University forestry groups map stands by driving sensors between the trees. Wheeled carts bog down in soft ground, and people with backpacks tire. They need a tracked survey rover, driven by radio by someone walking behind, that carries the instruments over roots, brash and wet slopes. Screen, controls and emergency stop must be in reach from behind. After a stop it must hold itself on the steepest slope. Other groups must be able to mount their own equipment without drilling.

The customer's kit is fixed:
- a 24 V lidar, 82 mm across (84 at its foot) and 61 mm high, on four M4 screws 50 mm square
- a 12.5 inch monitor, 294 x 163 x 8.5 mm, VESA 75
- a computer, 230 x 170 x 75 mm, 60 W

The maker is a small builder of special vehicles. It has its own machining, sheet metal, welding and assembly. Within a day's drive it can buy castings, mouldings, forgings, printed and formed plastics, extrusions, coatings and circuit boards.

| Target | Value |
|---|---|
| Volume | 20 a year |
| Length, width, height | at most 1,250 x 950 x 1,250 mm |
| Mass with instruments | at most 250 kg |
| Payload, instruments included | 120 kg |
| Ground pressure, loaded | at most 15 kPa |
| Clearance under the belly, loaded | at least 100 mm |
| Slope; step | 30 degrees; 150 mm |
| Speed on the level | at least 1.2 m/s |
| Running time at 900 W mean draw, 48 V | 3 h |
| Lidar's horizontal view | at least 250 degrees |
| Sealing | IP67 for drives and battery, at least IP54 for the instruments |
| Temperature | -20 to 60 °C |
| Cost | at most 45,000 euros each; 6,000 euros of tooling in all |

# The design

## What the forest asks of it

I size for 250 kg of rover plus 120 kg on the deck: 370 kg, or 3,630 N. This counts the instruments twice, on the safe side.

- **Slope:** 3,630 x sin 30° = 1,815 N, plus a tenth of the normal load for rolling, 314 N. That makes 2,130 N of thrust.
- **Turn on the spot:** with friction 1.0 and 700 mm of belt on the ground, the ground resists with 3,630 x 0.7 / 4 = 635 N m. Tracks 616 mm apart need 1,030 N each, plus 181 N each for rolling.
- **Stump:** the whole weight on one pair of wheels, 1,815 N a wheel.
- **Ground pressure:** two belts 180 mm wide give 3,630 / (2 x 0.7 x 0.18) = 14.4 kPa.

## Layout

| Choice | Taken | Alternative | Why it loses |
|---|---|---|---|
| Motors | lengthwise, on right-angle reducers | end to end across the hull | two 230 mm motors need 460 mm and the hull has 384; with two 60 mm gearboxes the rover grows from 850 to about 1,046 mm wide |
| Driven end | rear | front | driving forward, a front sprocket puts its full pull through the top run and the tensioner |
| Road wheels | twelve sprung arms | fixed axles | a root then lifts the whole rover on one pair of wheels and tips the lidar |
| Instruments | own ventilated housing on the deck | inside the hull | the computer's 60 W would heat a box that must stay sealed |

The hull is a welded steel box 390 mm wide, with its belly 120 mm up. The battery sits forward of the middle, the motors behind it. Two slotted aluminium rails on the deck lid take M5 slot nuts. They carry the housing and leave about 270 mm of free rail in front for other groups.

## Enough torque without losing walking pace

A twelve-tooth sprocket on a 60 mm pitch moves 720 mm of belt a turn, a pitch radius of 115 mm. The slope needs 2,130 / 2 x 0.115 = 122 N m a side.

A 5 N m motor at 96% efficiency needs 25.4:1 for that, and 29:1 for the turn on the spot. Its 4,000 rpm limit and 1.2 m/s allow at most 40:1. I take 30:1.

| Link in the drive | Needs | Has |
|---|---|---|
| Sprocket torque, slope | 122 N m | 144 N m rated, up to 1.2 m/s |
| Sprocket torque, turn | 139 N m | 144 N m rated, 360 peak |
| Reducer | 144, peak 360 N m | 200, peak 400 N m |
| Brake, at the sprocket | 104 N m | 8 x 30 = 240 N m |
| Outer 6207 bearing at peak | 3.14 kN x 101.5 / 45 = 7.1 kN | about 15 kN static |

The belt pulls 56 mm outboard of the outer bearing. I therefore give the output shaft its own flanged housing with two bearings, and the reducer's hollow output carries torque only. A 4.8 mm doubler inside the wall spreads the pull into tail and belly.

The sprocket is polyethylene. Steel sleeves through it take the clamp load and the torque, so the plastic cannot creep loose.

## Keeping the belt on the ground and on the wheels

Each arm is 90 mm long. The end wheels have 80 N/mm shock absorbers and hold the hull level. The middle ones have 14 N/mm and rise 67 mm, so the edge of a step can pass under the centre of mass. At the wheels this makes about 186 N/mm in all, and 120 kg sinks the hull by 1,177 / 186 = 6 mm.

The rear two arms trail and the front four lead, which gives the belt's pull little lever on the end wheels. Leading arms meet obstacles less willingly, so I hold the front ramp of the belt to 50 degrees.

The idler swings on a 70 mm arm, and a spring keeps about 300 N in the belt. In reverse the pull comes onto the idler, so the spring's guide becomes a solid stop after 2 degrees. With the nuts run back, the idler folds away and frees the belt.

A 9.5 mm plate on each side holds all pivots, shock posts and roller axles. Its studs pass through the hull under blind nuts and bonded seals.

## Sealing a hull that must open

Deck lid and rear panel close on 3 mm foam. Their screws pull them onto metal bosses that leave 2 mm, so every fitter gets the same squeeze. The bosses are blind, so none of these screws is a leak; the rails' screws through the lid have bonded seals. A membrane vent in the nose evens out the pressure.

The rails stand 54 mm inboard of the bosses that carry the lid. A load spread along them bends the 4.8 mm lid with only 590 x 54 / 3,020 = 11 MPa. With all of it on the free 270 mm in front, this becomes 590 x 54 / 1,020 = 31 MPa; 5052-H32 yields at 160 MPa or more.

## Materials and processes at twenty a year

The tooling limit rules out injection moulds and casting dies. Nearly all shapes therefore come from flat blanks, bar or prints.

| Pieces | Material | Process and what it asks |
|---|---|---|
| Hull, rear panel | mild steel S235 | laser, bend; hull welded and coated as one |
| Outriggers, side plates | S355 | laser; outriggers bent |
| Deck lid, fenders, skirts, housing | 5052-H32 | laser, bend; edges broken where hands reach |
| Arms | 7075-T6 | milled; one arm for all twelve places |
| Wheels, bearing housings | 6061-T6 | turned |
| Pivot pins, axles on the arms, output shafts | 42CrMo4 | turned, seats ground |
| Sprockets | HDPE | milled |
| Trims, guards, lidar cage, display shell | PA12 | powder printed, no tool |
| Window | smoked PC | vacuum formed; draft and round corners |
| Cone | ASA | filament printed upright |
| Gaskets | EPDM foam | laser cut |

I buy belts, motors, reducers, drives, shock absorbers, bearings, battery, boxed electronics and the four flip handles in the fenders.

## The view from the roof and from behind

The lidar stands on the roof in a cage with four 14 mm posts. The posts hide about 62 degrees and the antenna's lead another 3, which leaves about 295. The satellite antenna sits above it under an orange cone.

The monitor lies on a 57 degree slope at the rear and tilts up on friction hinges. A strap stops it after 10 degrees, which is enough to turn it towards the eyes of someone walking behind. Straight out, the display and its open cover would make the rover about 25 mm too long; higher still, the display would hide about 60 degrees of the lidar's view. Stop button, key, reset, charging socket and volt meter share the hull's sloped rear panel.

## Power, cables and the stop

The 48 V, 60 Ah battery holds 2,880 Wh, or 3.2 h at 900 W. Traction current passes a 100 A fuse and a contactor to two servo drives.

One four-pin cable brings 24 V and CAN to the housing. Its 93 W draw 3.9 A on a 10 A fuse.

The stop button works a two-channel relay. The relay opens the contactor, the drives' torque inputs and the brakes' own supply, so the spring brakes close whatever the motors generate.

## Building and servicing

1. Weld and coat the hull; bolt on the side plates.
2. Fit final drives, arms, shock absorbers, sprockets and wheels. Work the belts on, last over the folded idler.
3. Fit drives, equipment plate and harness; the battery goes in last.
4. Close the rear panel and the deck; fit fenders and skirts.
5. Build the housing on the bench and fix it to the rails with four screws.

Battery and fuses lie under the lid, so the housing must come off to reach them. I accept that to keep one large sealed opening.

## Check against the brief

| Target | Verdict |
|---|---|
| Size | met: about 1,110 x 850 x 1,098 mm over screw heads with the display lying down; about 1,225 mm long with the display at its strap's stop and the cover held level behind it, which leaves 25 mm for the 24 mm that the idler moves forward as the belt wears |
| Mass | still open: 200 kg budgeted, 224 kg by adding up the pieces, without the larger battery and the tail skid; to be weighed with both |
| 120 kg on deck | met for lid and springs; to be tested on rough ground |
| Ground pressure | met as the mean under the belts: 14.4 kPa at the mass limit |
| Clearance | met: about 114 mm with the load centred, about 108 at the belly's front edge with all of it on the front of the rails |
| 30 degrees | thrust and brakes met; grip, and tipping on an even slope, to be tested; missed with a load on a 150 mm step on the slope, as the rover then stands at 30 + 12 = 42 degrees and tips at about 37 |
| 150 mm step | expected to be missed on slippery ground; otherwise to be tested |
| Speed | met: 1.5 m/s at 3,750 rpm |
| 3 h | met only with a new battery at room temperature, and narrowly: 3 h at 900 W takes 94% of its charge; missed with an aged one, as 80% of the charge lasts only 2,880 x 0.8 / 900 = 2.6 h. More capacity is needed in a case of the same size, as the bay has no room for a bigger one; it has to be sized from cell data, add at most 26 kg together with the tail skid, and be tested at -20 °C and aged |
| Lidar view | met with the display's cover shut or folded right back: about 295 degrees; missed while the cover is left standing up, as it then hides about 55 degrees more behind; it must be folded away before mapping |
| IP67, IP54 | to be tested |
| -20 to 60 °C | missed on long, hard runs near 60 °C; otherwise to be tested |
| Other groups' equipment | met: slotted rails |
| Reach from behind | met for the screen, about 0.85 m up, and with a stoop for key and reset, about 0.4 m up; missed for the stop button, which sits under 0.4 m up where ISO 13850 asks for at least 0.6 m: a second one must go higher, at the housing's rear but clear of the display's cover when that hangs down, with its own cable and its two contacts in series with the first one's |
| 20 a year, cost | not costed, so both limits are open; flat blanks, prints, one forming tool and bought drives help, but pieces, labour and tooling must be added up from quotes before release |

Weak spots:
- **Tipping:** I estimate the empty rover's centre of mass at 274 mm high and 309 mm ahead of the rear wheels, which tips at 48 degrees. Another 108 kg centred 700 mm up brings that to about 37. A 150 mm step under 700 mm of belt adds 12 degrees to a 30 degree slope, so the loaded rover can fall on whoever walks behind. A tail skid must catch it; its size has to be worked out within the 1,250 - 1,110 - 24 = 116 mm of length left once the idler has moved forward. It costs clearance behind, so it must be checked that it doesn't lift the belts at the foot of a 30 degree slope.
- **Slippery steps:** I expect it not to mount a high step when friction falls towards 0.4. A load at the front of the deck makes this worse. Does the buyer need the 150 mm step there too?
- **Heat:** the sealed hull has no fan. Near 60 °C the battery's protection will cut long, hard runs short. The larger battery must be rated for the heat inside the hull, which has to be worked out.

The model that follows has no tail skid and no second stop button yet, and still carries the old battery. Please hold its release until skid, stop button, battery and cost are settled and the buyer has answered on the slippery step.

design.py (build123d, millimetres) builds the pieces and their assembly, and ends with product, the parts list, where each made piece names the folder of its shop programs. Its other words: bodies: what moves as one, the first standing still; joins: how the copies of a body hold; joints: a tree, each at 0 in the pose drawn; stops: copies that meet at the end of a range; loops: pins that close a linkage; couples: gears, screws, belts and cables; rolls: how it runs on the floor; springs: their two ends; cables: drawn only; order: each copy with the way it comes from, and how far; show: about six seconds of the product at work; along: threaded on before the wire is fixed; slings: cloth or cord fast to two bodies; carries: the load of its use; yearly: how many are made in a year; spec: the ratings, loads, sizes and flows of such a product; drives: what moves each axis; tools: tool points with their payload. Part 1 of 4:

FILE: design.py
"""Tracked forest survey rover: a sealed skid-steer base with an instrument housing on its deck rails.

x runs to the right, y forward, z up. The control panel and the display face the rear (-y).
"""

import functools
import math
from typing import NamedTuple

from build123d import *


# Sheet and plate gauges, and their inside bend radii
THIN, LIGHT, MEDIUM, HEAVY, PLATE = 1.9, 2.28, 3.04, 4.76, 9.53
BEND_R = {THIN: 2, LIGHT: 3, MEDIUM: 4, HEAVY: 9}
EDGE_BREAK = 0.3  # on the cut edges of the panels that a hand meets
GASKET_T, GASKET_GAP = 3, 2  # closed-cell foam, squeezed by a third against metal stops
BONDED_SEALS = {4: (8.6, 1), 5: (10, 1), 8: (14, 1), 10: (18.5, 1.5), 12: (22, 1.5)}  # outside diameter and thickness
CLEAR = {3: 3.4, 4: 4.5, 5: 5.5, 6: 6.6, 8: 9, 10: 11, 12: 13.5, 16: 17.5}
PITCH = {3: 0.5, 4: 0.7, 5: 0.8, 6: 1, 8: 1.25, 10: 1.5, 12: 1.75, 16: 2}
CLINCH_HOLE = {3: 4.2, 4: 5.4, 5: 6.4}
RIVET_HOLE = 4.2
SIDES = (-1, 1)

# Hull
HULL_X, TAIL_Y, BELLY_Z, DECK_Z = 195, -532, 120, 443
WALL_X, FLOOR_Z = HULL_X - MEDIUM, BELLY_Z + MEDIUM
TAIL_Z, KNEE_Z, PANEL_ANGLE, PANEL_LENGTH = 160, 300, 50, 184
BELLY_Y, NOSE_Y, NOSE_Z, BROW_Y, FRAME_LAP = (-420, 455), 510, (230, 330), 487, 40
FRAME_Z, FRAME_DEPTH = DECK_Z - HEAVY - GASKET_GAP, THIN + GASKET_GAP
LID_Y = (-411, 482)
HATCH_X, HATCH_Y = 160, (-370, 442)
PANEL_HATCH, TAIL_HATCH, PORT_X = (30, 155), (200, 270), 150
PANEL_SCREWS = [(x, u) for x in (-180, 180) for u in (22, 168)] + [(-73, 168), (73, 168)]
TAIL_SCREWS = [(x, 180) for x in (-180, -55, 55, 180)]
DECK_SCREWS = [(x, -390 + 138 * k) for x in (-178, 178) for k in range(7)] + [(0, -390), (-70, 462), (70, 462)]
VENT_Z, BOSS_HEAD_D, BOSS_D, BOSS_LENGTH = 300, 12, 10, 15
DOUBLER_FRONT, DOUBLER_TOP, RIB_DEPTH, RIB_TAPER_Z, RIB_FOOT_Z = -255, 304, (30, 10), (330, 296), 160

# Rear panel controls: across, up the slope, and thread
PAYLOAD_AT, RESET_AT, STOP_AT, KEY_AT, AERIAL_AT, CHARGE_AT = (-105, 122), (-25, 95), (24, 95), (76, 136), (76, 95), (0, 49)
LARGE_CONTROLS, SMALL_CONTROLS = [PAYLOAD_AT, STOP_AT, KEY_AT, CHARGE_AT], [RESET_AT, AERIAL_AT]
LARGE_THREAD, SMALL_THREAD, STOP_STROKE = 22, 16, 4
METER_AT, METER_BODY, PLUG_HEIGHT = (0, 136), (45, 22), 78

# Battery bay
BATTERY, PAD, PAD_GAP, CLAMP_PAD_X, END_PAD_Z = (310, 290, 250), (50, 280, 6), 4.3, 28, 345
CHANNEL, CHANNEL_X, CLAMP_WIDTH = (60, 20), 70, 120
BATTERY_Y, BATTERY_Z = 260, FLOOR_Z + CHANNEL[1] + PAD_GAP
BULKHEAD_Y, BULKHEAD_Z = [BATTERY_Y + way * (BATTERY[1] / 2 + PAD_GAP) for way in SIDES], BATTERY_Z + BATTERY[2] + PAD_GAP
BULKHEAD_FLANGE, CLAMP_SCREW_X, CLAMP_SCREW_IN = 32, 40, 19


class Wheel(NamedTuple):
    """A twin-disc wheel with its two bearings and its axle."""
    r: float
    waist_r: float
    mud_holes: tuple  # circle, count and diameter
    bearing: tuple  # bore, inner ring and outside
    tube_d: float  # of the spacer between the bearings
    spacer_d: float  # of the spacer between arm and bearing
    seat_d: float  # of the axle in its arm
    head_d: float
    stud: tuple  # thread and length
    washer_t: float


class Pivot(NamedTuple):
    """The two flanged bushes of an arm, and the boss round them."""
    bore: float
    outside: float
    flange: float
    boss_r: float


class Shock(NamedTuple):
    """A coil-over shock absorber as it sits on its arm."""
    name: str
    length: float
    eye: float  # from the arm's pivot
    angle: float  # to the arm
    swing: tuple  # of the arm, from droop to bump
    damper: float  # from the upper eye to the damper's mouth
    seat: float  # from the lower eye to the spring
    wire: float


# Tracks: 180 x 60 x 41 rubber belts
TRACK_X, TRACK_WIDTH, TRACK_PITCH, TRACK_LINKS = 308, 180, 60, 41
CARCASS, TREAD, LUG_WIDTH, LUG_HEIGHT, LUG_ROOT, LUG_PHASE = 12, 18, 36, 26, 30, 47
SPROCKET_AT, SPROCKET_TEETH, SPROCKET_T, POCKET_W, POCKET_R = (-394, 232), 12, 34, 31, 95.5
SPROCKET_R = SPROCKET_TEETH * TRACK_PITCH / math.tau - CARCASS / 2

# Wheels: 700 of belt on the ground, and a ramp of 50 degrees up to the idler
ROAD = Wheel(r=50, waist_r=16, mud_holes=(70, 8, 20), bearing=(17, 24.4, 40),  # 6203
             tube_d=22, spacer_d=26, seat_d=18, head_d=24, stud=(12, 22.5), washer_t=5)
IDLER = Wheel(r=75, waist_r=21, mud_holes=(108, 10, 25), bearing=(25, 32, 47),  # 6005
              tube_d=30, spacer_d=31, seat_d=25, head_d=34, stud=(16, 32), washer_t=8)
WHEEL_WIDTH, WHEEL_GAP, WHEEL_Y, WHEEL_Z = 84, 40, [-320, -192, -4, 124, 252, 380], TREAD + CARCASS + ROAD.r
ROLLERS_AT, IDLER_AT = [(-270, 347), (120, 325)], (470, 226)
BEARING_WIDTH, BEARING_SINK, WHEEL_FLOAT, SHIELD_GAP, SHIELD_T = 12, 4, 0.05, 1, 3
SEAT_GRIP = 0.025  # P7: the aluminium still grips the outer rings at 60 C, and their C3 play bears it in the cold
BEARING_X = (TRACK_X - WHEEL_WIDTH / 2 + BEARING_SINK, TRACK_X + WHEEL_WIDTH / 2 - BEARING_SINK)
SPACER_LENGTH = BEARING_X[1] - BEARING_X[0] - 2 * BEARING_WIDTH

# Suspension: the rear two arms trail and the front four lead, so that the belt's pull has little lever on the end wheels.
# Stiff end springs hold the hull level; the middle wheels rise 67, and let the edge of a step pass under the centre of mass.
TRAILING_ARMS, SUBFRAME_X, ARM_X, ARM_WEB, ARM_BOSS = 2, HULL_X + PLATE, 212, 20, 40
ARM_FACE = ARM_X + ARM_WEB
ARM_LENGTH, ARM_ANGLE, ARM_TIP_R = 90, 40, 16
ARM_PIVOT, IDLER_PIVOT = Pivot(bore=20, outside=23, flange=30, boss_r=18), Pivot(bore=25, outside=28, flange=35, boss_r=21)
BUSH_FLANGE_T, BUSH_LENGTH, PIVOT_RING, PIVOT_WASHER, PIN_PLAY, SPIGOT_D, PRESS = 1.5, 16.5, 2, (10.5, 40, 3), 0.05, 16, 0.03
PIN_X, STUD_LENGTH, SPIGOT_LENGTH, STUD_HOLE = (ARM_X - BUSH_FLANGE_T - 0.1, ARM_X + ARM_BOSS + BUSH_FLANGE_T + 0.1), 26, 9, 13
AXLE_PRESS, AXLE_SINK, ROLLER_STUB_D, POST_D = 0.06, 4, 28, (25, 20)
SUBFRAME_BOLTS = [(-320, 352), (-90, 264), (72, 322), (385, 262)]
END_SHOCK = Shock("End shock", length=138, eye=60, angle=128, swing=(-7, 22), damper=63, seat=44, wire=6)
MIDDLE_SHOCK = Shock("Shock", length=160, eye=42, angle=112, swing=(-7, 46), damper=74, seat=40, wire=4.2)
EYE_BORE, EYE_R, EYE_WIDTH, EYE_SLEEVE, EYE_FLANGE, SPRING_OD, UPPER_SEAT = 16, 12, 17, 17.3, (22, 1.5), 36, 22
SHOCK_X = ARM_FACE + EYE_SLEEVE / 2

# Track tensioner: a spring swings the idler forward and keeps 300 N in the belt; its swing takes up 34 of belt.
# Two nuts on the rod set the spring, so that its guide stops the idler 2 degrees back when the belt pulls in reverse.
# Run back to the rod's eye, they free the spring and let the idler fold back 34 degrees, which slackens the belt by 63.
IDLER_ARM, IDLER_EYE, IDLER_HEADING, IDLER_SWING, IDLER_LOBES, IDLER_HEEL = 70, 102, 75, (-2, 22), (23, 13), (34, 8)
STRUT_LENGTH, STRUT_LEAN, ROD, ROD_NUT, SPRING_WASHER, TENSION_SPRING = 300, 168, (16, 200), 8, (17, 40, 6), (115, 4)
GUIDE_D, GUIDE_BORE, GUIDE_COLLAR, GUIDE_SEAT, STOP_PIN = 25, 16.5, (37, 6), 42, (12, 30)

# Final drive
DRIVE_RATIO, DRIVE_BEARING, DRIVE_BEARING_X = 30, (35, 72, 17), (198, 243)  # 6207
FLANGE_D, FLANGE_T, PILOT_D, BARREL_D, BARREL_END_X, DRIVE_PCD = 138, 12, 80, 90, 273, 112
O_RING, O_GROOVE = (126, 2.5), (3.4, 1.9)  # it lies outside the screws
SEAL, SEAL_X, CIRCLIP_T = (45, 72, 8), 264, 2.5
SHAFT_D, SHAFT_PLAY, HUB_GRIP, SHAFT_X = 30, 0.02, 0.02, (110, 352)
KEY, KEY_LENGTH, KEYS_X = (8, 7, 4), 70, (148, 314)  # DIN 6885
HUB_X, HUB_D, HUB_BOSS_D, HUB_END_X, HUB_PCD, HUB_LIP = 276, 100, 55, 353, 78, 12
HUB_CAP, SPROCKET_SLEEVE = (44, 8), (8.5, 12)
SPROCKET_X = TRACK_X - SPROCKET_T / 2
GEAR_BOX, REDUCER_FLANGE_D, REDUCER_X, MOTOR_REACH, REDUCER_PAD = 124, 130, WALL_X - HEAVY, 130, 94
MOTOR_SQUARE, MOTOR_PILOT, MOTOR_PCD, MOTOR_SHAFT, MOTOR_LENGTH = 110, 95, 130, 19, 230  # 110 frame servo flange
MOTOR_X, MOTOR_Y = REDUCER_X - GEAR_BOX / 2, SPROCKET_AT[0] + MOTOR_REACH
SERVO_AT, SERVO_HOLES, SERVO_BASE = (-230, 362), (136, 75), 5
RESISTOR, RESISTOR_AT, RESISTOR_HOLES = (60, 215, 30), (20, 300), [(0, -99), (0, 99)]

# Equipment plate over the motors
SHELF_Z, SHELF_X, SHELF_SCREW_X, SHELF_SCREW_RISE = SPROCKET_AT[1] + GEAR_BOX / 2, 100, 60, 24
CONTROLLER_PLUGS = {"supply": (-34, 37), "coil": (-12, 37), "radio": (34, 37), "stop": (26, -37), "reset": (-2, -37), "payload": (-30, -37),
                    "left drive": (-52, -4), "right drive": (52, -4)}
CONTROLLER, CONTROLLER_AT, BOARD_T, BOARD_MARGIN, BOARD_RISE = (120, 90), (0, -245), 1.6, 5, 16

# Deck rails: 20 series T-slot profile, 40 x 20
RAIL_X, RAIL_Y, RAIL_LENGTH, RAIL = 124, -8, 800, (40, 20)
RAIL_SCREWS = [(side * (RAIL_X + RAIL[0] / 4), y) for side in SIDES for y in (-340, -110, 120, 350)]

# Fenders
FENDER_X, FENDER_Y, FENDER_Z, FENDER_LENGTH, FENDER_TOP = 310, 22, 473, 740, 74
FENDER_OUT, FENDER_IN, FENDER_DROP = 110, 105, 68
OUTRIGGER_Y, OUTRIGGER_WIDTH, OUTRIGGER_FOOT_Z, OUTRIGGER_HOLES = 112, 84, 385, (120, 44)
OUTRIGGER_NECK = 21
HANDLE_Y, HANDLE, HANDLE_DISH, HANDLE_RIVETS, HANDLE_PIVOT = 228, (107, 161, 1.5), (80, 134, 11), (92, 140), (-26, -3)
GUARD_Y, GUARD, GUARD_OUT, GUARD_SCREW = (-305, -100, 100, 305), (32, 45, 18), 92, 12
TRIM_STUD_X, TRIM_STUD_IN, TRIM_TONGUE_T, TRIM_RIBS, TRIM_RIB = 45, 16, 6, 5, 8
SKIRT_LENGTH, SKIRT_Z, SKIRT_RETURN = 770, (290, 432), 14
SKIRT_SCREW_Y, SKIRT_SCREW_Z = (-330, -165, 0, 165, 330), 418

# Instrument housing
CASE_X, CASE_REAR, CASE_KNEE_Z, ROOF_Z, DESK_ANGLE = 200, -412, 767, 921, 57
CASE_FRONT, CASE_FLANGE, CASE_SCREW_X = 88, 32, 181
CASE_Z = DECK_Z + RAIL[1]
CASE_FLOOR_Z = CASE_Z + LIGHT
FACE_SCREW_Z, DESK_SCREW_U = (518, 710), (17, 163)
ROOF_SCREW_Y, FRONT_SCREW_Z, FLOOR_RIVET_Y = (-270, 45), (510, 870), (-370, -160, 50)
WINDOW, WINDOW_Z, WINDOW_R, WINDOW_T, WINDOW_FLANGE, WINDOW_STUDS = (212, 122, 49), 560, 14, 2, (250, 160), (160, 144)
WINDOW_SPACER, BROW_LAP, BROW_SCREW_X = (4.2, 6, 4.2), 30, (-110, 0, 110)
TAPE_T, SEAM_GAP, TAPE_WIDTH, SILL_WIDTH = 2, 1.3, 20, 9  # closed-cell foam tape in the seams, squeezed by a third
FAN_AT, FAN, FAN_HOLES, FILTER = {1: (-260, 550), -1: (-40, 550)}, (120, 25), 105, (124, 20)  # 120 mm fan
SIDE_PORTS = [(-300, 775), (-335, 715)]
LEAD_CIRCLE, SCREEN_LEADS = 6, [(3.5, 330), (4, 210), (4, 90)]  # diameter of each, and its place in their grommet
BRIDGE_X, BRIDGE_Y, BRIDGE_Z, BRIDGE_FOOT = 160, (-372, 40), 660, 30
FOOT, FOOT_BOLT_Y, FLOOR_LIP = (15, 26, 19), 12, 34
FOOT_SCREWS, BRIDGE_SCREWS = ([(side * (RAIL_X + (RAIL[0] + FOOT[0]) / 2), y) for side in SIDES] for y in (BRIDGE_Y[0] - 18, BRIDGE_Y[1] + 18))
LIP_SCREWS = [(side * (RAIL_X + RAIL[0] / 4), CASE_FRONT + FLOOR_LIP - 12) for side in SIDES]
HAND_HOLE, HAND_HOLE_AT = (170, 130), (45, -285)
FLOOR_PORT, BRIDGE_PORT, LEG_PORTS = (42, -345), (10, -285), [(side * 118, WINDOW_Z) for side in SIDES]
DISTRIBUTOR, ROUTER_AERIAL_Z, PAYLOAD_CABLE_D, CABLE_CLAMP_AT = (150, 80), 800, 6.5, (FLOOR_PORT[0], 490)
DISTRIBUTOR_PLUGS = {"supply": (65, 0), "computer": (-67, -21), "12 V": (-67, -7), "5 V": (-67, 7), "left fan": (-67, 21),
                     "lidar": (-20, 32), "CAN": (36, 32), "right fan": (8, 32)}

# Display and its cover, measured up the housing's slope (u) and out from it (n)
DISPLAY_X, DISPLAY_U, DISPLAY_N, SCREEN, VESA = 151, (-3, 166), (4, 16), (294, 163, 8.5), 75
SCREEN_U = DISPLAY_U[1] - 0.5 - SCREEN[1] / 2
TILT_AXIS, FOLD_AXIS, KNUCKLE_R, KNUCKLE_X = (172.5, 10), (-10, 18.5), 6, 131
BRACKET_SCREW_U, BRACKET_T, BRACKET_R, BRACKET_CHAMFER = (146, 159), 3.5, 5.5, 3
TILT_OPEN, STAY, STAY_RIVET_U = 10, (20, 0.8), 36  # the strap keeps display and open cover within the 1,250 allowed
TORQUE_BARREL, TORQUE_SHAFT, TORQUE_PIN_D, KNURL = (8, 18), (7, 20), 4, 0.08
COVER_LENGTH, COVER_T, COVER_OPEN, CREASES = 193, 4, 190, (93, 122, 151)
PLUG_U = (10, 28, 46)

# Lidar, its cage and the antenna cone
LIDAR_Y, LIDAR_D, LIDAR_BAND, LIDAR_HEIGHT, LIDAR_SCREWS = -140, 82, (11, 47), 61, 50
CAGE_POSTS, CAGE_POST, CAGE_ROOF, CAGE_HEIGHT, CAGE_ROOF_T = 94, 14, 128, 69, 7
CONE_SEAT, CONE_R, CONE_HEIGHT, CONE_WALL, CONE_SPIGOT = 87, (24, 9.5), 90, 2.4, (40, 8)
ANTENNA, ROOF_PORT, LIDAR_NECK_D, LIDAR_SEAL = (22, 45), (26, LIDAR_Y + 44), 16, (36, 2)

# Boxed electronics: size, where it stands, and its tapped M4 holes
UNITS = {
    "Main converter": ((100, 80, 40), (-45, -130), [(-40, 0), (40, 0)]),
    "Radio receiver": ((44, 30, 16), (60, -165), [(-14, 0), (14, 0)]),
    "Contactor": ((56, 80, 66), (55, -70), [(0, -33), (0, 33)]),
    "Fuse holder": ((110, 34, 36), (-40, -30), [(-30, 0), (30, 0)]),
    "Branch fuse holder": ((60, 30, 30), (-50, -68), [(-20, 0), (20, 0)]),
    "Safety relay": ((100, 75, 45), (0, 42), [(-40, 0), (40, 0)]),
    "Computer": ((230, 170, 75), (0, -150), [(x, y) for x in (-80, 80) for y in (-60, 60)]),
    "12 V converter": ((74, 74, 32), (-70, -305), [(0, -28), (0, 28)]),
    "5 V converter": ((64, 54, 22), (100, -295), [(0, -18), (0, 18)]),
    "Router": ((110, 85, 30), (-102, -285), [(-40, 0), (40, 0)]),
    "CAN adapter": ((70, 45, 20), (110, -175), [(-25, 0), (25, 0)]),
    "Inertial unit": ((47, 44, 24), (0, -130), [(-16, 0), (16, 0)]),
    "Lidar interface": ((90, 70, 30), (95, -30), [(-32, 0), (32, 0)]),
    "Satellite receiver": ((80, 55, 25), (-90, -30), [(-28, 0), (28, 0)]),
}
SHELF_UNITS, FLOOR_UNITS, BRIDGE_UNITS = list(UNITS)[:6], list(UNITS)[6:9], list(UNITS)[9:]

UP = (Align.CENTER, Align.CENTER, Align.MIN)
DOWN = (Align.CENTER, Align.CENTER, Align.MAX)


# ---------------------------------------------------------------- layout


def polar(length, degrees):
    return length * math.cos(math.radians(degrees)), length * math.sin(math.radians(degrees))


def toward(point, length, degrees):
    dy, dz = polar(length, degrees)
    return point[0] + dy, point[1] + dz


def along(a, b, length):
    share = length / math.dist(a, b)
    return a[0] + (b[0] - a[0]) * share, a[1] + (b[1] - a[1]) * share


def corners(width, height, at=(0, 0)):
    return [(at[0] + i * width / 2, at[1] + j * height / 2) for i in SIDES for j in SIDES]


def bolt_circle(diameter, count, start=0):
    return [polar(diameter / 2, start + 360 * k / count) for k in range(count)]


def tangents(circles):
    """The outward direction of the line that leaves each circle, (centre, radius), for the next one anticlockwise."""
    return [math.degrees(math.atan2(b[1] - a[1], b[0] - a[0]) - math.acos((r - s) / math.dist(a, b))) for (a, r), (b, s) in zip(circles, circles[1:] + circles[:1])]


def inset(path, depth, closed=False):
    """The polyline moved to its right by depth."""
    ring = [path[-1], *path, path[0]] if closed else path
    normals = [((b[1] - a[1]) / math.dist(a, b), (a[0] - b[0]) / math.dist(a, b)) for a, b in zip(ring, ring[1:])]
    normals = normals if closed else [normals[0], *normals, normals[-1]]
    mitres = [(depth / (1 + m[0] * n[0] + m[1] * n[1]), m, n) for m, n in zip(normals, normals[1:])]
    return [(p[0] + k * (m[0] + n[0]), p[1] + k * (m[1] + n[1])) for p, (k, m, n) in zip(path, mitres)]


def slope(y, z, degrees):
    """A face that rises forward from (y, z): x across, y up the slope, z outward."""
    run, rise = polar(1, degrees)
    return Plane((0, y, z), x_dir=(1, 0, 0), z_dir=(0, -rise, run))


def facing(point, direction):
    return Location(Plane(point, x_dir=(0, 1, 0) if direction[0] else (1, 0, 0), z_dir=direction))


def outboard(side, x, at):
    """On a cross axis through (y, z), with z pointing away from the middle and x forward."""
    return facing((side * x, *at), (side, 0, 0))


def inboard(side, x, at):
    return facing((side * x, *at), (-side, 0, 0))


def on(plane, at, height=0, flip=False):
    return Location(plane) * Pos(*at, height) * Rot(180 * flip, 0, 0)


PANEL, TAIL = slope(TAIL_Y, KNEE_Z, PANEL_ANGLE), slope(TAIL_Y, 0, 90)
DESK, FACE = slope(CASE_REAR, CASE_KNEE_Z, DESK_ANGLE), slope(CASE_REAR, 0, 90)
FRONT = Plane((0, CASE_FRONT, 0), x_dir=(-1, 0, 0), z_dir=(0, 1, 0))
DECK, ROOF, SHELF = Plane.XY.offset(DECK_Z), Plane.XY.offset(ROOF_Z), Plane.XY.offset(SHELF_Z)
CASE_FLOOR, BRIDGE_TOP = Plane.XY.offset(CASE_Z), Plane.XY.offset(BRIDGE_Z - LIGHT)
BRIDGE_LEG = slope(BRIDGE_Y[0], 0, 90)

PANEL_PATH = [(TAIL_Y, TAIL_Z), (TAIL_Y, KNEE_Z), toward((TAIL_Y, KNEE_Z), PANEL_LENGTH, PANEL_ANGLE)]
HEEL, KNEE = inset(PANEL_PATH, FRAME_DEPTH)[:2]
SHOULDER_AT = (KNEE[0] + (FRAME_Z - KNEE[1]) / math.tan(math.radians(PANEL_ANGLE)), FRAME_Z)
FRAME_CORNERS = [HEEL, KNEE, SHOULDER_AT, (BROW_Y, FRAME_Z)]
BELLY_CORNERS = [(NOSE_Y, NOSE_Z[1]), (NOSE_Y, NOSE_Z[0]), (BELLY_Y[1], BELLY_Z), (BELLY_Y[0], BELLY_Z)]
REAR_SEAM, FRONT_SEAM = along(HEEL, BELLY_CORNERS[-1], FRAME_LAP), along(FRAME_CORNERS[-1], BELLY_CORNERS[0], FRAME_LAP)
CASE_BROW = (CASE_REAR + (ROOF_Z - CASE_KNEE_Z) / math.tan(math.radians(DESK_ANGLE)), ROOF_Z)
CASE_OUTLINE = [(CASE_REAR, CASE_Z), (CASE_REAR, CASE_KNEE_Z), CASE_BROW, (CASE_FRONT, ROOF_Z), (CASE_FRONT, CASE_Z)]
FACE_SCREWS = [(side * CASE_SCREW_X, z) for side in SIDES for z in FACE_SCREW_Z]
DESK_SCREWS = [(side * CASE_SCREW_X, u) for side in SIDES for u in DESK_SCREW_U]
ROOF_SCREWS = [(side * CASE_SCREW_X, y) for side in SIDES for y in ROOF_SCREW_Y]
FRONT_SCREWS = [(-side * CASE_SCREW_X, z) for side in SIDES for z in FRONT_SCREW_Z]
BROW_SCREWS = [(x, CASE_BROW[0] + BROW_LAP - TAPE_WIDTH / 2) for x in BROW_SCREW_X]
FLOOR_RIVETS = [(side * CASE_SCREW_X, y) for side in SIDES for y in FLOOR_RIVET_Y]
CASE_PANELS = [(FACE, FACE_SCREWS), (DESK, DESK_SCREWS), (ROOF, ROOF_SCREWS), (FRONT, FRONT_SCREWS)]
BRACKET_X = (KNUCKLE_X + DISPLAY_X) / 2
BRACKET_SCREWS = [(side * BRACKET_X, u) for side in SIDES for u in BRACKET_SCREW_U]
STAY_SCREW = (VESA / 2, SCREEN_U - VESA / 2)
STAY_RIVET = (STAY_SCREW[0], STAY_RIVET_U)
RIB_Y = [FENDER_Y + way * OUTRIGGER_Y + flank * (OUTRIGGER_WIDTH - HEAVY) / 2 for way in SIDES for flank in SIDES]
COVER_SCREWS = [(DECK, DECK_SCREWS, HEAVY), (PANEL, PANEL_SCREWS, THIN), (TAIL, TAIL_SCREWS, THIN)]
SHELF_SCREWS = [(side * MOTOR_X, SPROCKET_AT[0] + REDUCER_PAD) for side in SIDES]
CLAMP_SCREWS = [(side * CLAMP_SCREW_X, y) for y in (BULKHEAD_Y[0] - CLAMP_SCREW_IN, BULKHEAD_Y[1] + CLAMP_SCREW_IN) for side in SIDES]


def board_holes(size, at=(0, 0)):
    return corners(size[0] - 2 * BOARD_MARGIN, size[1] - 2 * BOARD_MARGIN, at)


def unit_screws(names):
    return [(UNITS[name][1][0] + x, UNITS[name][1][1] + y) for name in names for x, y in UNITS[name][2]]


class Station:
    """One road wheel with its arm and shock absorber, in (y, z). way is -1 for a trailing arm, 1 for a leading one."""

    def __init__(self, k):
        self.way = -1 if k < TRAILING_ARMS else 1
        self.shock = MIDDLE_SHOCK if 0 < k < len(WHEEL_Y) - 1 else END_SHOCK
        self.heading = -90 + self.way * (90 - ARM_ANGLE)
        self.wheel = (WHEEL_Y[k], WHEEL_Z)
        self.pivot = toward(self.wheel, -ARM_LENGTH, self.heading)
        self.eye = toward(self.pivot, self.shock.eye, self.heading)
        self.lean = self.heading + self.way * self.shock.angle
        self.post = toward(self.eye, self.shock.length, self.lean)


def shock_length(shock, lift):
    return math.dist(toward((shock.eye, 0), shock.length, shock.angle), polar(shock.eye, lift))


STATIONS = [Station(k) for k in range(len(WHEEL_Y))]
ARMS = [(side, station) for side in SIDES for station in STATIONS]
SPRUNG = {shock: [(side, station) for side, station in ARMS if station.shock == shock] for shock in (MIDDLE_SHOCK, END_SHOCK)}
ROLLERS = [(side, at) for side in SIDES for at in ROLLERS_AT]
ROAD_AXLES = [(side, station.wheel) for side, station in ARMS] + ROLLERS
IDLER_AXLES = [(side, IDLER_AT) for side in SIDES]

# The idler's arm is drawn round its heel, pivot, axle and eye; the heel meets the stop pin at the end of the swing
IDLER_PIVOT_AT = toward(IDLER_AT, -IDLER_ARM, IDLER_HEADING)
STRUT_EYE = toward(IDLER_PIVOT_AT, IDLER_EYE, IDLER_HEADING)
STRUT_POST = toward(STRUT_EYE, STRUT_LENGTH, STRUT_LEAN)
RECOIL = STRUT_LENGTH - math.dist(STRUT_POST, toward(IDLER_PIVOT_AT, IDLER_EYE, IDLER_HEADING - IDLER_SWING[0]))
GUIDE_LENGTH = GUIDE_SEAT + TENSION_SPRING[0] - RECOIL
IDLER_CIRCLES = [((-IDLER_HEEL[0], 0), IDLER_HEEL[1]), ((0, 0), IDLER_PIVOT.boss_r), ((IDLER_ARM, 0), IDLER_LOBES[0]), ((IDLER_EYE, 0), IDLER_LOBES[1])]
STOP_PIN_AT = toward(toward(IDLER_PIVOT_AT, -IDLER_HEEL[0], IDLER_HEADING - IDLER_SWING[1]), IDLER_HEEL[1] + STOP_PIN[0] / 2,
                     IDLER_HEADING - IDLER_SWING[1] - tangents(IDLER_CIRCLES)[0])
STUDS_AT = [station.pivot for station in STATIONS] + [IDLER_PIVOT_AT]
POSTS_AT = [station.post for station in STATIONS] + [STRUT_POST]
EYES_AT = [station.eye for station in STATIONS] + [STRUT_EYE]
WALL_STUDS_AT = corners(*SERVO_HOLES, SERVO_AT) + [(RESISTOR_AT[0] + y, RESISTOR_AT[1] + z) for y, z in RESISTOR_HOLES]

# The wheels that shape the belt, anticlockwise, and the outward direction of the run that leaves each
BELT_WHEELS = [(SPROCKET_AT, SPROCKET_R), (STATIONS[0].wheel, ROAD.r), (STATIONS[-1].wheel, ROAD.r), (IDLER_AT, IDLER.r),
               (ROLLERS_AT[1], ROAD.r), (ROLLERS_AT[0], ROAD.r)]
BELT_RUNS = tangents(BELT_WHEELS)


def belt_links(phase=0):
    """Each link's point on the cord line, phase pitches on, and its outward direction."""
    stretches = []
    for k, (centre, r) in enumerate(BELT_WHEELS):
        (ahead, s), cord = BELT_WHEELS[(k + 1) % len(BELT_WHEELS)], r + CARCASS / 2
        wrap = (BELT_RUNS[k] - BELT_RUNS[k - 1]) % 360
        stretches.append((math.radians(wrap) * cord, centre, cord, BELT_RUNS[k - 1], wrap))
        stretches.append((math.sqrt(math.dist(centre, ahead) ** 2 - (r - s) ** 2), centre, cord, BELT_RUNS[k], 0))
    total = sum(stretch[0] for stretch in stretches)
    first = math.radians((180 - LUG_PHASE - BELT_RUNS[-1]) % 360) * stretches[0][2]
    for link in range(TRACK_LINKS):
        left = (first + (link + phase) * total / TRACK_LINKS) % total
        for length, centre, cord, start, wrap in stretches:
            if left <= length:
                angle = start + wrap * left / length
                yield toward(toward(centre, cord, angle), 0 if wrap else left, angle + 90), angle
                break
            left -= length


# ---------------------------------------------------------------- sketches


def round_corner(sketch, point, radius):
    fillet(sketch.vertices().sort_by_distance((*point, 0))[0], radius)


def sheet_section(plane, path, t):
    """The section of a bent sheet: one face follows path, the metal lies to its right."""
    back, r = inset(path, t), BEND_R[t]
    with BuildSketch(plane) as section:
        Polygon(*path, *back[::-1], align=None)
        for a, b, c, behind in zip(path, path[1:], path[2:], back[1:]):
            right_turn = (b[0] - a[0]) * (c[1] - b[1]) < (b[1] - a[1]) * (c[0] - b[0])
            round_corner(section, b, r + t * right_turn)
            round_corner(section, behind, r + t * (not right_turn))
    return section.sketch


def outline(plane, points, radius=0):
    with BuildSketch(plane) as shape:
        Polygon(*points, align=None)
        if radius:
            fillet(shape.vertices(), radius)
    return shape.sketch


def pad(plane, size, radius, at=(0, 0)):
    with BuildSketch(plane) as shape:
        with Locations(at):
            RectangleRounded(*size[:2], radius)
    return shape.sketch


def opening(plane, half_width, span, radius):
    return pad(plane, (2 * half_width, span[1] - span[0]), radius, (0, sum(span) / 2))


def half_section(*points):
    """(radius, z) corners of a turned piece."""
    return outline(Plane.XZ, points)


def wrapped(plane, circles, height=0):
    """The taut loop round the circles, at that height over them."""
    runs = tangents(circles)
    with BuildSketch(plane) as loop:
        with BuildLine():
            for k, (centre, r) in enumerate(circles):
                (ahead, s), wrap = circles[(k + 1) % len(circles)], (runs[k] - runs[k - 1]) % 360
                ThreePointArc(*(toward(centre, r + height, runs[k - 1] + wrap * share) for share in (0, 0.5, 1)))
                Line(toward(centre, r + height, runs[k]), toward(ahead, s + height, runs[k]))
        make_face()
    return loop.sketch


def tapped_end(z, thread, depth, drilled):
    """Corners of a tapped hole in the end face at z, from its mouth to the drill's point."""
    core = round(thread - PITCH[thread] + 1e-6, 1) / 2
    return [(thread / 2, z), (thread / 2, z - depth), (core, z - depth), (core, z - drilled), (0, z - drilled - core * math.tan(math.radians(31)))]


def holes(plane, points, diameter, depth):
    with Locations(plane), Locations(*points):
        Hole(diameter / 2, depth)


def break_edges(sheet, t, size):
    """Chamfers the outline of a sheet of thickness t on both faces. A size of 0 leaves the blank as it is cut."""
    across = [edge for edge in sheet.edges() if abs(edge.length - t) < 0.001]
    rim = [face for face in sheet.faces() if any(edge in across for edge in face.edges())]
    if size:
        chamfer([edge for face in rim for edge in face.edges() if edge not in across], size)


# ---------------------------------------------------------------- hull


def drive_holes():
    holes(Plane.YZ, [SPROCKET_AT], PILOT_D + 0.4, HEAVY)
    holes(Plane.YZ, [toward(SPROCKET_AT, DRIVE_PCD / 2, 60 * k) for k in range(6)], CLEAR[8], HEAVY)


def make_hull_side(edge=EDGE_BREAK):
    with BuildPart() as part:
        extrude(outline(Plane.YZ, FRAME_CORNERS + BELLY_CORNERS, BEND_R[MEDIUM] + MEDIUM), MEDIUM / 2, both=True)
        break_edges(part, MEDIUM, edge)
        drive_holes()
        holes(Plane.YZ, STUDS_AT, STUD_HOLE, MEDIUM)
        holes(Plane.YZ, SUBFRAME_BOLTS, CLEAR[10], MEDIUM)
        holes(Plane.YZ, WALL_STUDS_AT, 4, MEDIUM)
    return part.part


def make_doubler():
    """Welded inside the hull's side, it takes the belt's pull from the final drive into the tail and the belly."""
    edge = inset([(DOUBLER_FRONT - 35, BELLY_Z), BELLY_CORNERS[-1], HEEL, (HEEL[0], KNEE[1] - 10)], MEDIUM)
    with BuildPart() as part:
        extrude(outline(Plane.YZ, [*edge, (edge[-1][0] + 20, DOUBLER_TOP), (DOUBLER_FRONT, DOUBLER_TOP), (DOUBLER_FRONT, BELLY_Z + 65)], 8), HEAVY / 2, both=True)
        drive_holes()
    return part.part


def make_hull_rib():
    """Backs one flank of an outrigger from the deck down to the row of pivots; its slim part lets the motor pass."""
    top, (deep, slim) = FRAME_Z - MEDIUM, RIB_DEPTH
    with BuildPart() as part:
        with BuildSketch(Plane.XZ) as plate:
            Polygon((0, RIB_FOOT_Z), (0, top), (-deep, top), (-deep, RIB_TAPER_Z[0]), (-slim, RIB_TAPER_Z[1]), (-slim, RIB_FOOT_Z), align=None)
            for corner in ((-deep, RIB_TAPER_Z[0]), (-slim, RIB_TAPER_Z[1])):
                round_corner(plate, corner, 20)
        extrude(amount=HEAVY / 2, both=True)
    return part.part


def make_screw_boss():
    """Welded into the frame. Its thread is blind, and its head is the stop that a cover is screwed down on."""
    r = BOSS_D / 2
    with BuildPart() as part:
        revolve(half_section((0, -BOSS_LENGTH), (r - 0.5, -BOSS_LENGTH), (r, 0.5 - BOSS_LENGTH), (r, 0), (BOSS_HEAD_D / 2, 0), (BOSS_HEAD_D / 2, GASKET_GAP),
                             *tapped_end(GASKET_GAP, 5, 10, 13)), Axis.Z)
    return part.part


def make_belly():
    with BuildPart() as part:
        extrude(sheet_section(Plane.YZ, [FRONT_SEAM, *BELLY_CORNERS, REAR_SEAM], MEDIUM), WALL_X, both=True)
        holes(Plane.XZ.offset(-NOSE_Y), [(0, VENT_Z)], 12.4, 2 * MEDIUM)
    return part.part


def make_hull_frame():
    """The hull's top and tail: a frame round the deck hatch and the two service ports."""
    with BuildPart() as part:
        extrude(sheet_section(Plane.YZ, [REAR_SEAM, *FRAME_CORNERS, FRONT_SEAM], MEDIUM), WALL_X, both=True)
        for plane, half_width, span, screws in ((DECK, HATCH_X, HATCH_Y, DECK_SCREWS), (PANEL, PORT_X, PANEL_HATCH, PANEL_SCREWS),
                                                (TAIL, PORT_X, TAIL_HATCH, TAIL_SCREWS)):
            extrude(opening(plane, half_width, span, 12), -12, mode=Mode.SUBTRACT)
            holes(plane, screws, BOSS_D + 0.3, 12)
    return part.part


def make_bulkhead():
    """Stands on the floor with its face at y = 0; its top flange takes the battery clamp."""
    height = BULKHEAD_Z - FLOOR_Z
    with BuildPart() as part:
        extrude(sheet_section(Plane.YZ, [(-BULKHEAD_FLANGE, height), (0, height), (0, 0)], MEDIUM), WALL_X, both=True)
        holes(Plane.XY.offset(height), [(side * CLAMP_SCREW_X, -CLAMP_SCREW_IN) for side in SIDES], CLINCH_HOLE[5], 2 * MEDIUM)
        holes(Plane.XZ, [(side * SHELF_SCREW_X, SHELF_Z + SHELF_SCREW_RISE - FLOOR_Z) for side in SIDES], CLEAR[5], 2 * MEDIUM)
        for side in SIDES:
            extrude(pad(Plane.XZ, (155, 145), 20, (side * 92, 102)), 2 * MEDIUM, both=True, mode=Mode.SUBTRACT)
            extrude(pad(Plane.XZ, (2 * WALL_X - CLAMP_WIDTH, 40), 8, (side * WALL_X, height)), BULKHEAD_FLANGE, both=True, mode=Mode.SUBTRACT)
    return part.part


def make_floor_channel():
    """Boxes the belly from bulkhead to bulkhead against stumps, and carries the battery clear of it."""
    (width, height), half = CHANNEL, BULKHEAD_Y[1] - BATTERY_Y
    with BuildPart() as part:
        extrude(sheet_section(Plane.XZ, [(-width / 2, 0), (-width / 2, height), (width / 2, height), (width / 2, 0)], MEDIUM), half, both=True)
        holes(Plane.XY.offset(height), [(0, way * (half - 20)) for way in SIDES], 8, 2 * MEDIUM)  # vents
    return part.part


def make_battery_stop():
    with BuildPart() as part:
        extrude(sheet_section(Plane.XZ, [(22, 0), (0, 0), (0, 60)], MEDIUM), 35, both=True)
    return part.part


def make_outrigger():
    """A channel welded to the hull's side, which carries the fender over the track."""
    top, half = FENDER_Z - MEDIUM, OUTRIGGER_WIDTH / 2
    root, tip = FENDER_X - FENDER_TOP + 3, FENDER_X + FENDER_TOP - 3
    shoulder, heel, soffit = top - BEND_R[HEAVY] - HEAVY - 3, FRAME_Z - 9, top - 38
    neck = heel - OUTRIGGER_NECK * math.sqrt(2)  # it rises at 45 degrees between the belt's edge and the fender
    flank = [(root, top), (tip, top), (tip, top - 32), (HULL_X + soffit - neck, soffit), (HULL_X + 10, neck + 10), (HULL_X + 10, OUTRIGGER_FOOT_Z),
             (HULL_X, OUTRIGGER_FOOT_Z), (HULL_X, heel), (HULL_X + shoulder - heel, shoulder), (root, shoulder)]
    with BuildPart() as part:
        extrude(sheet_section(Plane.YZ.offset(HULL_X), [(-half, OUTRIGGER_FOOT_Z), (-half, top), (half, top), (half, OUTRIGGER_FOOT_Z)], HEAVY),
                tip - HULL_X, dir=(1, 0, 0))
        with BuildSketch(Plane.XZ) as side:
            Polygon(*flank, align=None)
            for corner, radius in ((flank[3], 25), (flank[4], 25), (flank[-1], 2.5)):
                round_corner(side, corner, radius)
        extrude(amount=half, both=True, mode=Mode.INTERSECT)
        holes(Plane.XY.offset(top), corners(*OUTRIGGER_HOLES, (FENDER_X, 0)), 5, 2 * HEAVY)
    return part.part


def make_rear_panel(edge=EDGE_BREAK):
    with BuildPart() as part:
        extrude(sheet_section(Plane.YZ, PANEL_PATH, THIN), HULL_X, both=True)
        break_edges(part, THIN, edge)
        holes(TAIL, TAIL_SCREWS, CLEAR[5] + 0.5, 2 * THIN)
        holes(PANEL, PANEL_SCREWS, CLEAR[5] + 0.5, 2 * THIN)
        holes(PANEL, LARGE_CONTROLS, LARGE_THREAD + 0.3, 2 * THIN)
        holes(PANEL, SMALL_CONTROLS, SMALL_THREAD + 0.3, 2 * THIN)
        extrude(pad(PANEL, (METER_BODY[0] + 0.4, METER_BODY[1] + 0.4), 1, METER_AT), -2 * THIN, mode=Mode.SUBTRACT)
    return part.part


def make_gasket(span, half_width, hatch, screws):
    with BuildPart() as part:
        extrude(opening(Plane.XY, HULL_X - 2, span, 6), GASKET_T)
        extrude(opening(Plane.XY, half_width + 2, (hatch[0] - 2, hatch[1] + 2), 14), GASKET_T, mode=Mode.SUBTRACT)
        holes(Plane.XY, screws, BOSS_HEAD_D + 0.5, 2 * GASKET_T)
    return part.part


def make_deck_gasket():
    return make_gasket((LID_Y[0] + 4, LID_Y[1] - 2), HATCH_X, HATCH_Y, DECK_SCREWS)


def make_panel_gasket():
    return make_gasket((8, PANEL_LENGTH - 6), PORT_X, PANEL_HATCH, PANEL_SCREWS)


def make_tail_gasket():
    return make_gasket((TAIL_Z + 9, KNEE_Z - 8), PORT_X, TAIL_HATCH, TAIL_SCREWS)


def make_deck_lid(edge=EDGE_BREAK):
    with BuildPart() as part:
        extrude(opening(Plane.XY, HULL_X, LID_Y, 4), -HEAVY)
        break_edges(part, HEAVY, edge)
        holes(Plane.XY, DECK_SCREWS, CLEAR[5] + 0.5, 2 * HEAVY)
        holes(Plane.XY, RAIL_SCREWS, CLEAR[5], 2 * HEAVY)
    return part.part


def rail_outline():
    """Corners of the 40 x 20 profile with its six 6 mm slots."""
    slot = [(-3.1, 0), (-3.1, 1.8), (-5.5, 1.8), (-5.5, 3.4), (-2.8, 6.1), (2.8, 6.1), (5.5, 3.4), (5.5, 1.8), (3.1, 1.8), (3.1, 0)]
    w, h = RAIL[0] / 2, RAIL[1] / 2
    half = [(-w + 1, -h), *[(x + s, -h + d) for x in (-w / 2, w / 2) for s, d in slot], (w - 1, -h), (w, -h + 1),
            *[(w - d, s) for s, d in slot], (w, h - 1)]
    return half + [(-x, -z) for x, z in half]


RAIL_CORES, RAIL_CORE_D = [(side * RAIL[0] / 4, 0) for side in SIDES], 4.2
RAIL_VOID = [(-2.6, -8), (2.6, -8), (2.6, -6), (5.8, -2.6), (5.8, 2.6), (2.6, 6), (2.6, 8), (-2.6, 8), (-2.6, 6), (-5.8, 2.6), (-5.8, -2.6), (-2.6, -6)]


def make_deck_rail():
    with BuildPart() as part:
        with BuildSketch(Plane.XY):
            Polygon(*rail_outline(), align=None)
            Polygon(*RAIL_VOID, align=None, mode=Mode.SUBTRACT)
            with Locations(*RAIL_CORES):
                Circle(RAIL_CORE_D / 2, mode=Mode.SUBTRACT)
        extrude(amount=RAIL_LENGTH / 2, both=True)
    return part.part


def make_battery_pad():
    with BuildPart() as part:
        extrude(pad(Plane.XY, PAD, 10), PAD[2])
    return part.part


def make_battery_clamp():
    span = (BULKHEAD_Y[0] - BULKHEAD_FLANGE, BULKHEAD_Y[1] + BULKHEAD_FLANGE - 3)
    half = CLAMP_WIDTH / 2
    with BuildPart() as part:
        extrude(sheet_section(Plane.XZ.offset(-span[0]), [(half, 20), (half, 0), (-half, 0), (-half, 20)], MEDIUM), span[1] - span[0], dir=(0, 1, 0))
        holes(Plane.XY, CLAMP_SCREWS, CLEAR[5] + 0.5, 2 * MEDIUM)
    return part.part


def make_equipment_plate():
    """Lies on both reducers and is screwed to the rear bulkhead."""
    front, (ear_x, ear_y) = BULKHEAD_Y[0] - MEDIUM, SHELF_SCREWS[1]
    half = [(SHELF_X, front), (SHELF_X, ear_y + 25), (ear_x + 12, ear_y + 12), (ear_x + 12, ear_y - 12)]
    with BuildPart() as part:
        extrude(sheet_section(Plane.YZ, [(front, SHELF_SCREW_RISE + 12), (front, 0), (half[-1][1], 0)], MEDIUM), half[-1][0], both=True)
        extrude(outline(Plane.XY, [*half, *[(-x, y) for x, y in half[::-1]]]), 50, both=True, mode=Mode.INTERSECT)
        holes(Plane.XY, SHELF_SCREWS, CLEAR[5] + 1, 2 * MEDIUM)
        holes(Plane.XY, unit_screws(SHELF_UNITS), CLEAR[4], 2 * MEDIUM)
        holes(Plane.XY, board_holes(CONTROLLER, CONTROLLER_AT), CLINCH_HOLE[3], 2 * MEDIUM)
        holes(Plane.XZ.offset(-front), [(side * SHELF_SCREW_X, SHELF_SCREW_RISE) for side in SIDES], CLINCH_HOLE[5], 2 * MEDIUM)
    return part.part


def make_board(size):
    with BuildPart() as part:
        extrude(pad(Plane.XY, size, 3), BOARD_T)
        holes(Plane.XY, board_holes(size), 3.2, 2 * BOARD_T)
    return part.part


def make_controller_board():
    return make_board(CONTROLLER)


def make_distribution_board():
    return make_board(DISTRIBUTOR)


# ---------------------------------------------------------------- fenders (origin in the middle of the top face, x outward)

CHAMFER = Plane((GUARD_OUT, 0, FENDER_TOP - GUARD_OUT), x_dir=(1, 0, -1), z_dir=(1, 0, 1))
FENDER_SKIRT = Plane((FENDER_OUT, 0, -FENDER_Z), x_dir=(0, 1, 0), z_dir=(1, 0, 0))
FENDER_SCREWS = [at for way in SIDES for at in corners(*OUTRIGGER_HOLES, (0, way * OUTRIGGER_Y))]
FENDER_RIVETS = [at for way in SIDES for at in corners(*HANDLE_RIVETS, (0, way * HANDLE_Y))]
GUARD_SCREWS = [(0, y + k * GUARD_SCREW) for y in GUARD_Y for k in SIDES]
TRIM_STUDS = [(k * TRIM_STUD_X, way * (FENDER_LENGTH / 2 - TRIM_STUD_IN)) for way in SIDES for k in SIDES]
SKIRT_SCREWS = [(y, SKIRT_SCREW_Z) for y in SKIRT_SCREW_Y]


def make_fender(edge=EDGE_BREAK):
    path = [(-FENDER_IN, FENDER_TOP - FENDER_IN), (-FENDER_TOP, 0), (FENDER_TOP, 0), (FENDER_OUT, FENDER_TOP - FENDER_OUT), (FENDER_OUT, -FENDER_DROP)]
    with BuildPart() as part:
        extrude(sheet_section(Plane.XZ, path, MEDIUM), FENDER_LENGTH / 2, both=True)
        break_edges(part, MEDIUM, edge)
        for way in SIDES:
            extrude(pad(Plane.XY, (HANDLE_DISH[0] + 1, HANDLE_DISH[1] + 1), 10, (0, way * HANDLE_Y)), -MEDIUM, mode=Mode.SUBTRACT)
        holes(Plane.XY, FENDER_SCREWS, CLEAR[5] + 0.5, 2 * MEDIUM)
        holes(Plane.XY, FENDER_RIVETS, RIVET_HOLE, 2 * MEDIUM)
        holes(Plane.XY, TRIM_STUDS, 4, 2 * MEDIUM)
        holes(CHAMFER, GUARD_SCREWS, 4, 2 * MEDIUM)
        holes(FENDER_SKIRT, SKIRT_SCREWS, CLINCH_HOLE[5], 2 * MEDIUM)
    return part.part


def make_skirt(edge=EDGE_BREAK):
    face, half = FENDER_OUT + LIGHT, SKIRT_LENGTH / 2
    path = [(face - SKIRT_RETURN, half), (face, half), (face, -half), (face - SKIRT_RETURN, -half)]
    with BuildPart() as part:
        extrude(sheet_section(Plane.XY.offset(SKIRT_Z[0] - FENDER_Z), path, LIGHT), SKIRT_Z[1] - SKIRT_Z[0], dir=(0, 0, 1))
        break_edges(part, LIGHT, edge)
        holes(FENDER_SKIRT, SKIRT_SCREWS, CLEAR[5], 2 * LIGHT)
    return part.part


def make_fender_trim():
    """The ribbed end of a fender. It stands out toward -y; its tongue lies under the sheet."""
    depth, wide = TRIM_RIBS * TRIM_RIB, FENDER_IN + 1
    half = [(FENDER_TOP, 0), (wide, FENDER_TOP - wide), (wide, -depth), (59, -depth), (45, -21)]
    ribs = [point for k in range(TRIM_RIBS) for point in
            ((-5 * k - 3, -k * TRIM_RIB), (-5 * k - 10, -k * TRIM_RIB - 2), (-5 * k - 10, -k * TRIM_RIB - 5), (-5 * k - 8, -k * TRIM_RIB - 5.5))]
    with BuildPart() as part:
        extrude(outline(Plane.YZ, [(0, 0), *ribs, (ribs[-1][0], -depth), (-14, -depth), (0, -14)]), wide, both=True)
        extrude(outline(Plane.XZ, [*half, *[(-x, z) for x, z in half[::-1]]]), depth, both=True, mode=Mode.INTERSECT)
        extrude(pad(Plane.XY.offset(-MEDIUM), (2 * TRIM_STUD_X + 36, 2 * TRIM_STUD_IN), 3, (0, TRIM_STUD_IN - 4)), -TRIM_TONGUE_T)
        holes(Plane.XY, [(k * TRIM_STUD_X, TRIM_STUD_IN) for k in SIDES], CLEAR[4] + 0.3, 12)
    return part.part

def make_guard_block():
    with BuildPart() as part:
        extrude(pad(Plane.XY, GUARD, 5), GUARD[2], taper=8)
        chamfer(part.faces().sort_by(Axis.Z)[-1].edges(), 1.5)
        holes(Plane.XY, [(0, k * GUARD_SCREW) for k in SIDES], 2.8, 13)
    return part.part


# ---------------------------------------------------------------- running gear


def make_subframe():
    """Two bands, with a web over each pivot that takes the moment of its wheel."""
    edge = [(-278, BELLY_Z), (BELLY_Y[1], BELLY_Z), (492, 194), (440, 265), (195, 348), (60, 348), (20, 284), (-195, 284), (-248, 372), (-340, 372), (-340, 320),
            (-321, 270), (-321, 195)]
    (sill, head), pivots = (158, 243), [station.pivot[0] for station in STATIONS]
    with BuildPart() as part:
        extrude(outline(Plane.YZ, edge, 20), PLATE / 2, both=True)
        for rear, front in zip(pivots, pivots[1:]):
            if front - rear > ARM_LENGTH:
                extrude(outline(Plane.YZ, [(rear + 26, sill), (front - 26, sill), (front - 15, head), (rear + 15, head)], 12), PLATE, both=True, mode=Mode.SUBTRACT)
        holes(Plane.YZ, STUDS_AT, SPIGOT_D, PLATE)
        holes(Plane.YZ, POSTS_AT + ROLLERS_AT, SPIGOT_D + 0.3, PLATE)
        holes(Plane.YZ, [STOP_PIN_AT], STOP_PIN[0], PLATE)
        holes(Plane.YZ, SUBFRAME_BOLTS, 10, PLATE)
    return part.part


def weld_spigot():
    """Locates a post in the subframe, whose face is at z = 0."""
    r = SPIGOT_D / 2
    return [(0, -7), (r - 0.5, -7), (r, -6.5), (r, 0)]


def make_shock_post():
    top, (foot, tip) = ARM_FACE - SUBFRAME_X, POST_D
    with BuildPart() as part:
        revolve(half_section(*weld_spigot(), (foot / 2, 0), (foot / 2, 12), (tip / 2, 17), (tip / 2, top), *tapped_end(top, 10, 19, 25)), Axis.Z)
    return part.part


def make_pin(pivot):
    """Its spigot is pressed into the subframe, and its M12 stud passes through the hull's side."""
    (collar, end), r, rim, spigot = (x - SUBFRAME_X for x in PIN_X), (pivot.bore - PIN_PLAY) / 2, pivot.flange / 2 + 3, (SPIGOT_D + PRESS) / 2
    with BuildPart() as part:
        revolve(half_section((0, -STUD_LENGTH), (4.8, -STUD_LENGTH), (6, 1.2 - STUD_LENGTH), (6, -SPIGOT_LENGTH), (spigot - 0.6, -SPIGOT_LENGTH),
                             (spigot, 1 - SPIGOT_LENGTH), (spigot, 0), (rim - 0.5, 0), (rim, 0.5), (rim, collar - 0.5), (rim - 0.5, collar), (r, collar),
                             (r, end - 1), (r - 0.6, end), *tapped_end(end, 10, 17, 23)), Axis.Z)
    return part.part


def make_pivot_pin():
    return make_pin(ARM_PIVOT)


def make_idler_pin():
    return make_pin(IDLER_PIVOT)


def axle_end(wheel, origin_x):
    """Corners of the end of an axle's journal, and of the stud for the wheel's nut."""
    journal, end, (thread, length) = wheel.bearing[0] / 2, BEARING_X[1] - origin_x - 0.5, wheel.stud
    return [(journal, end - 1), (journal - 0.6, end), (thread / 2, end), (thread / 2, end + length - 1.2), (thread / 2 - 1.2, end + length), (0, end + length)]


def mud_shield(wheel, face, t=SHIELD_GAP + SHIELD_T):
    """Corners of a collar that fills the mouth of the wheel's bore but for a labyrinth gap, and bears on the inner ring at z = face."""
    rim, land = wheel.bearing[2] / 2 - 0.5, wheel.tube_d / 2 + 0.5
    return [(rim, face - t), (rim, face - SHIELD_GAP), (land, face - SHIELD_GAP), (land, face)]


def make_roller_axle():
    face, stub = BEARING_X[0] - SUBFRAME_X, ROLLER_STUB_D / 2
    with BuildPart() as part:
        revolve(half_section(*weld_spigot(), (stub, 0), (stub, face - SHIELD_GAP - SHIELD_T), *mud_shield(ROAD, face), (ROAD.bearing[0] / 2, face),
                             *axle_end(ROAD, SUBFRAME_X)), Axis.Z)
    return part.part


def make_axle(wheel):
    head, seat, length = wheel.head_d / 2, (wheel.seat_d + AXLE_PRESS) / 2, ARM_WEB - AXLE_SINK - 0.5
    with BuildPart() as part:
        revolve(half_section((0, -3.5), (head - 0.5, -3.5), (head, -3), (head, 0), (seat, 0), (seat, length - 1), (wheel.bearing[0] / 2, length),
                             *axle_end(wheel, ARM_X + AXLE_SINK)), Axis.Z)
    return part.part


def make_wheel_axle():
    return make_axle(ROAD)


def make_idler_axle():
    return make_axle(IDLER)


def spacer_bore(wheel):
    return wheel.bearing[0] + 0.5


def make_spacer(wheel):
    bore, r, length = spacer_bore(wheel) / 2, wheel.spacer_d / 2, BEARING_X[0] - ARM_FACE
    with BuildPart() as part:
        revolve(half_section((bore, 0), (r, 0), (r, length - SHIELD_GAP - SHIELD_T), *mud_shield(wheel, length), (bore, length)), Axis.Z)
    return part.part


def make_axle_spacer():
    return make_spacer(ROAD)


def make_idler_spacer():
    return make_spacer(IDLER)


def make_shield(wheel):
    """Lies under the wheel's nut; the bearing is above z = 0."""
    bore = wheel.stud[0] / 2 + 0.25
    with BuildPart() as part:
        revolve(half_section((bore, -wheel.washer_t), *mud_shield(wheel, 0, wheel.washer_t), (bore, 0)), Axis.Z)
    return part.part


def make_wheel_washer():
    return make_shield(ROAD)


def make_idler_washer():
    return make_shield(IDLER)


def make_tube(wheel):
    """Lies between the inner rings. The wheel's bore keeps it within 0.5 of the axis, and its chamfers lead the axle in."""
    bore, r = spacer_bore(wheel) / 2, wheel.tube_d / 2
    with BuildPart() as part:
        revolve(half_section((bore, 1), (bore + 0.5, 0), (r, 0), (r, SPACER_LENGTH), (bore + 0.5, SPACER_LENGTH), (bore, SPACER_LENGTH - 1)), Axis.Z)
    return part.part


def make_bearing_spacer():
    return make_tube(ROAD)


def make_idler_tube():
    return make_tube(IDLER)


BEARING_FLOOR = SPACER_LENGTH / 2 - WHEEL_FLOAT


def make_wheel(wheel):
    """Two discs that run on the belt either side of its lugs."""
    face, gap, seat, (circle, count, hole_d) = WHEEL_WIDTH / 2, WHEEL_GAP / 2, (wheel.bearing[2] - SEAT_GRIP) / 2, wheel.mud_holes
    half = [(wheel.waist_r, gap), (wheel.r, gap), (wheel.r, face - 3), (wheel.r - 3, face), (seat + 0.5, face), (seat, face - 1), (seat, BEARING_FLOOR),
            (seat - 2.5, BEARING_FLOOR), (seat - 2.5, BEARING_FLOOR - 1), (wheel.tube_d / 2 + 0.5, BEARING_FLOOR - 1)]
    with BuildPart() as part:
        revolve(half_section(*half, *[(r, -z) for r, z in half[::-1]]), Axis.Z)
        holes(Plane.XY, bolt_circle(circle, count), hole_d, WHEEL_WIDTH)
    return part.part


def make_road_wheel():
    return make_wheel(ROAD)


def make_idler_wheel():
    return make_wheel(IDLER)


ARM_EYES = [(shock.eye, 0) for shock in SPRUNG]


def arm_outline():
    return wrapped(Plane.XY, [((0, 0), ARM_PIVOT.boss_r), ((ARM_LENGTH, 0), ARM_TIP_R)])


def idler_arm_outline():
    return wrapped(Plane.XY, IDLER_CIRCLES + IDLER_CIRCLES[-2:0:-1])


def make_arm(shape, pivot, wheel, length, eyes):
    with BuildPart() as part:
        extrude(shape, ARM_WEB, dir=(0, 0, 1))
        Cylinder(pivot.boss_r, ARM_BOSS, align=UP)
        Hole(pivot.outside / 2)
        holes(Plane.XY, eyes, 10, 2 * ARM_WEB)
        holes(Plane.XY, [(length, 0)], wheel.seat_d, 2 * ARM_WEB)
        holes(Plane.XY, [(length, 0)], wheel.head_d + 1, AXLE_SINK)
        mouths = [e for e in part.edges().filter_by(GeomType.CIRCLE) if abs(e.radius - pivot.outside / 2) < 0.01
                  or abs(e.radius - wheel.seat_d / 2) < 0.01 and e.arc_center.Z < ARM_WEB - 1]
        chamfer(mouths, 0.4)
    return part.part


def make_swing_arm():
    return make_arm(arm_outline(), ARM_PIVOT, ROAD, ARM_LENGTH, ARM_EYES)


def make_idler_arm():
    return make_arm(idler_arm_outline(), IDLER_PIVOT, IDLER, IDLER_ARM, [(IDLER_EYE, 0)])
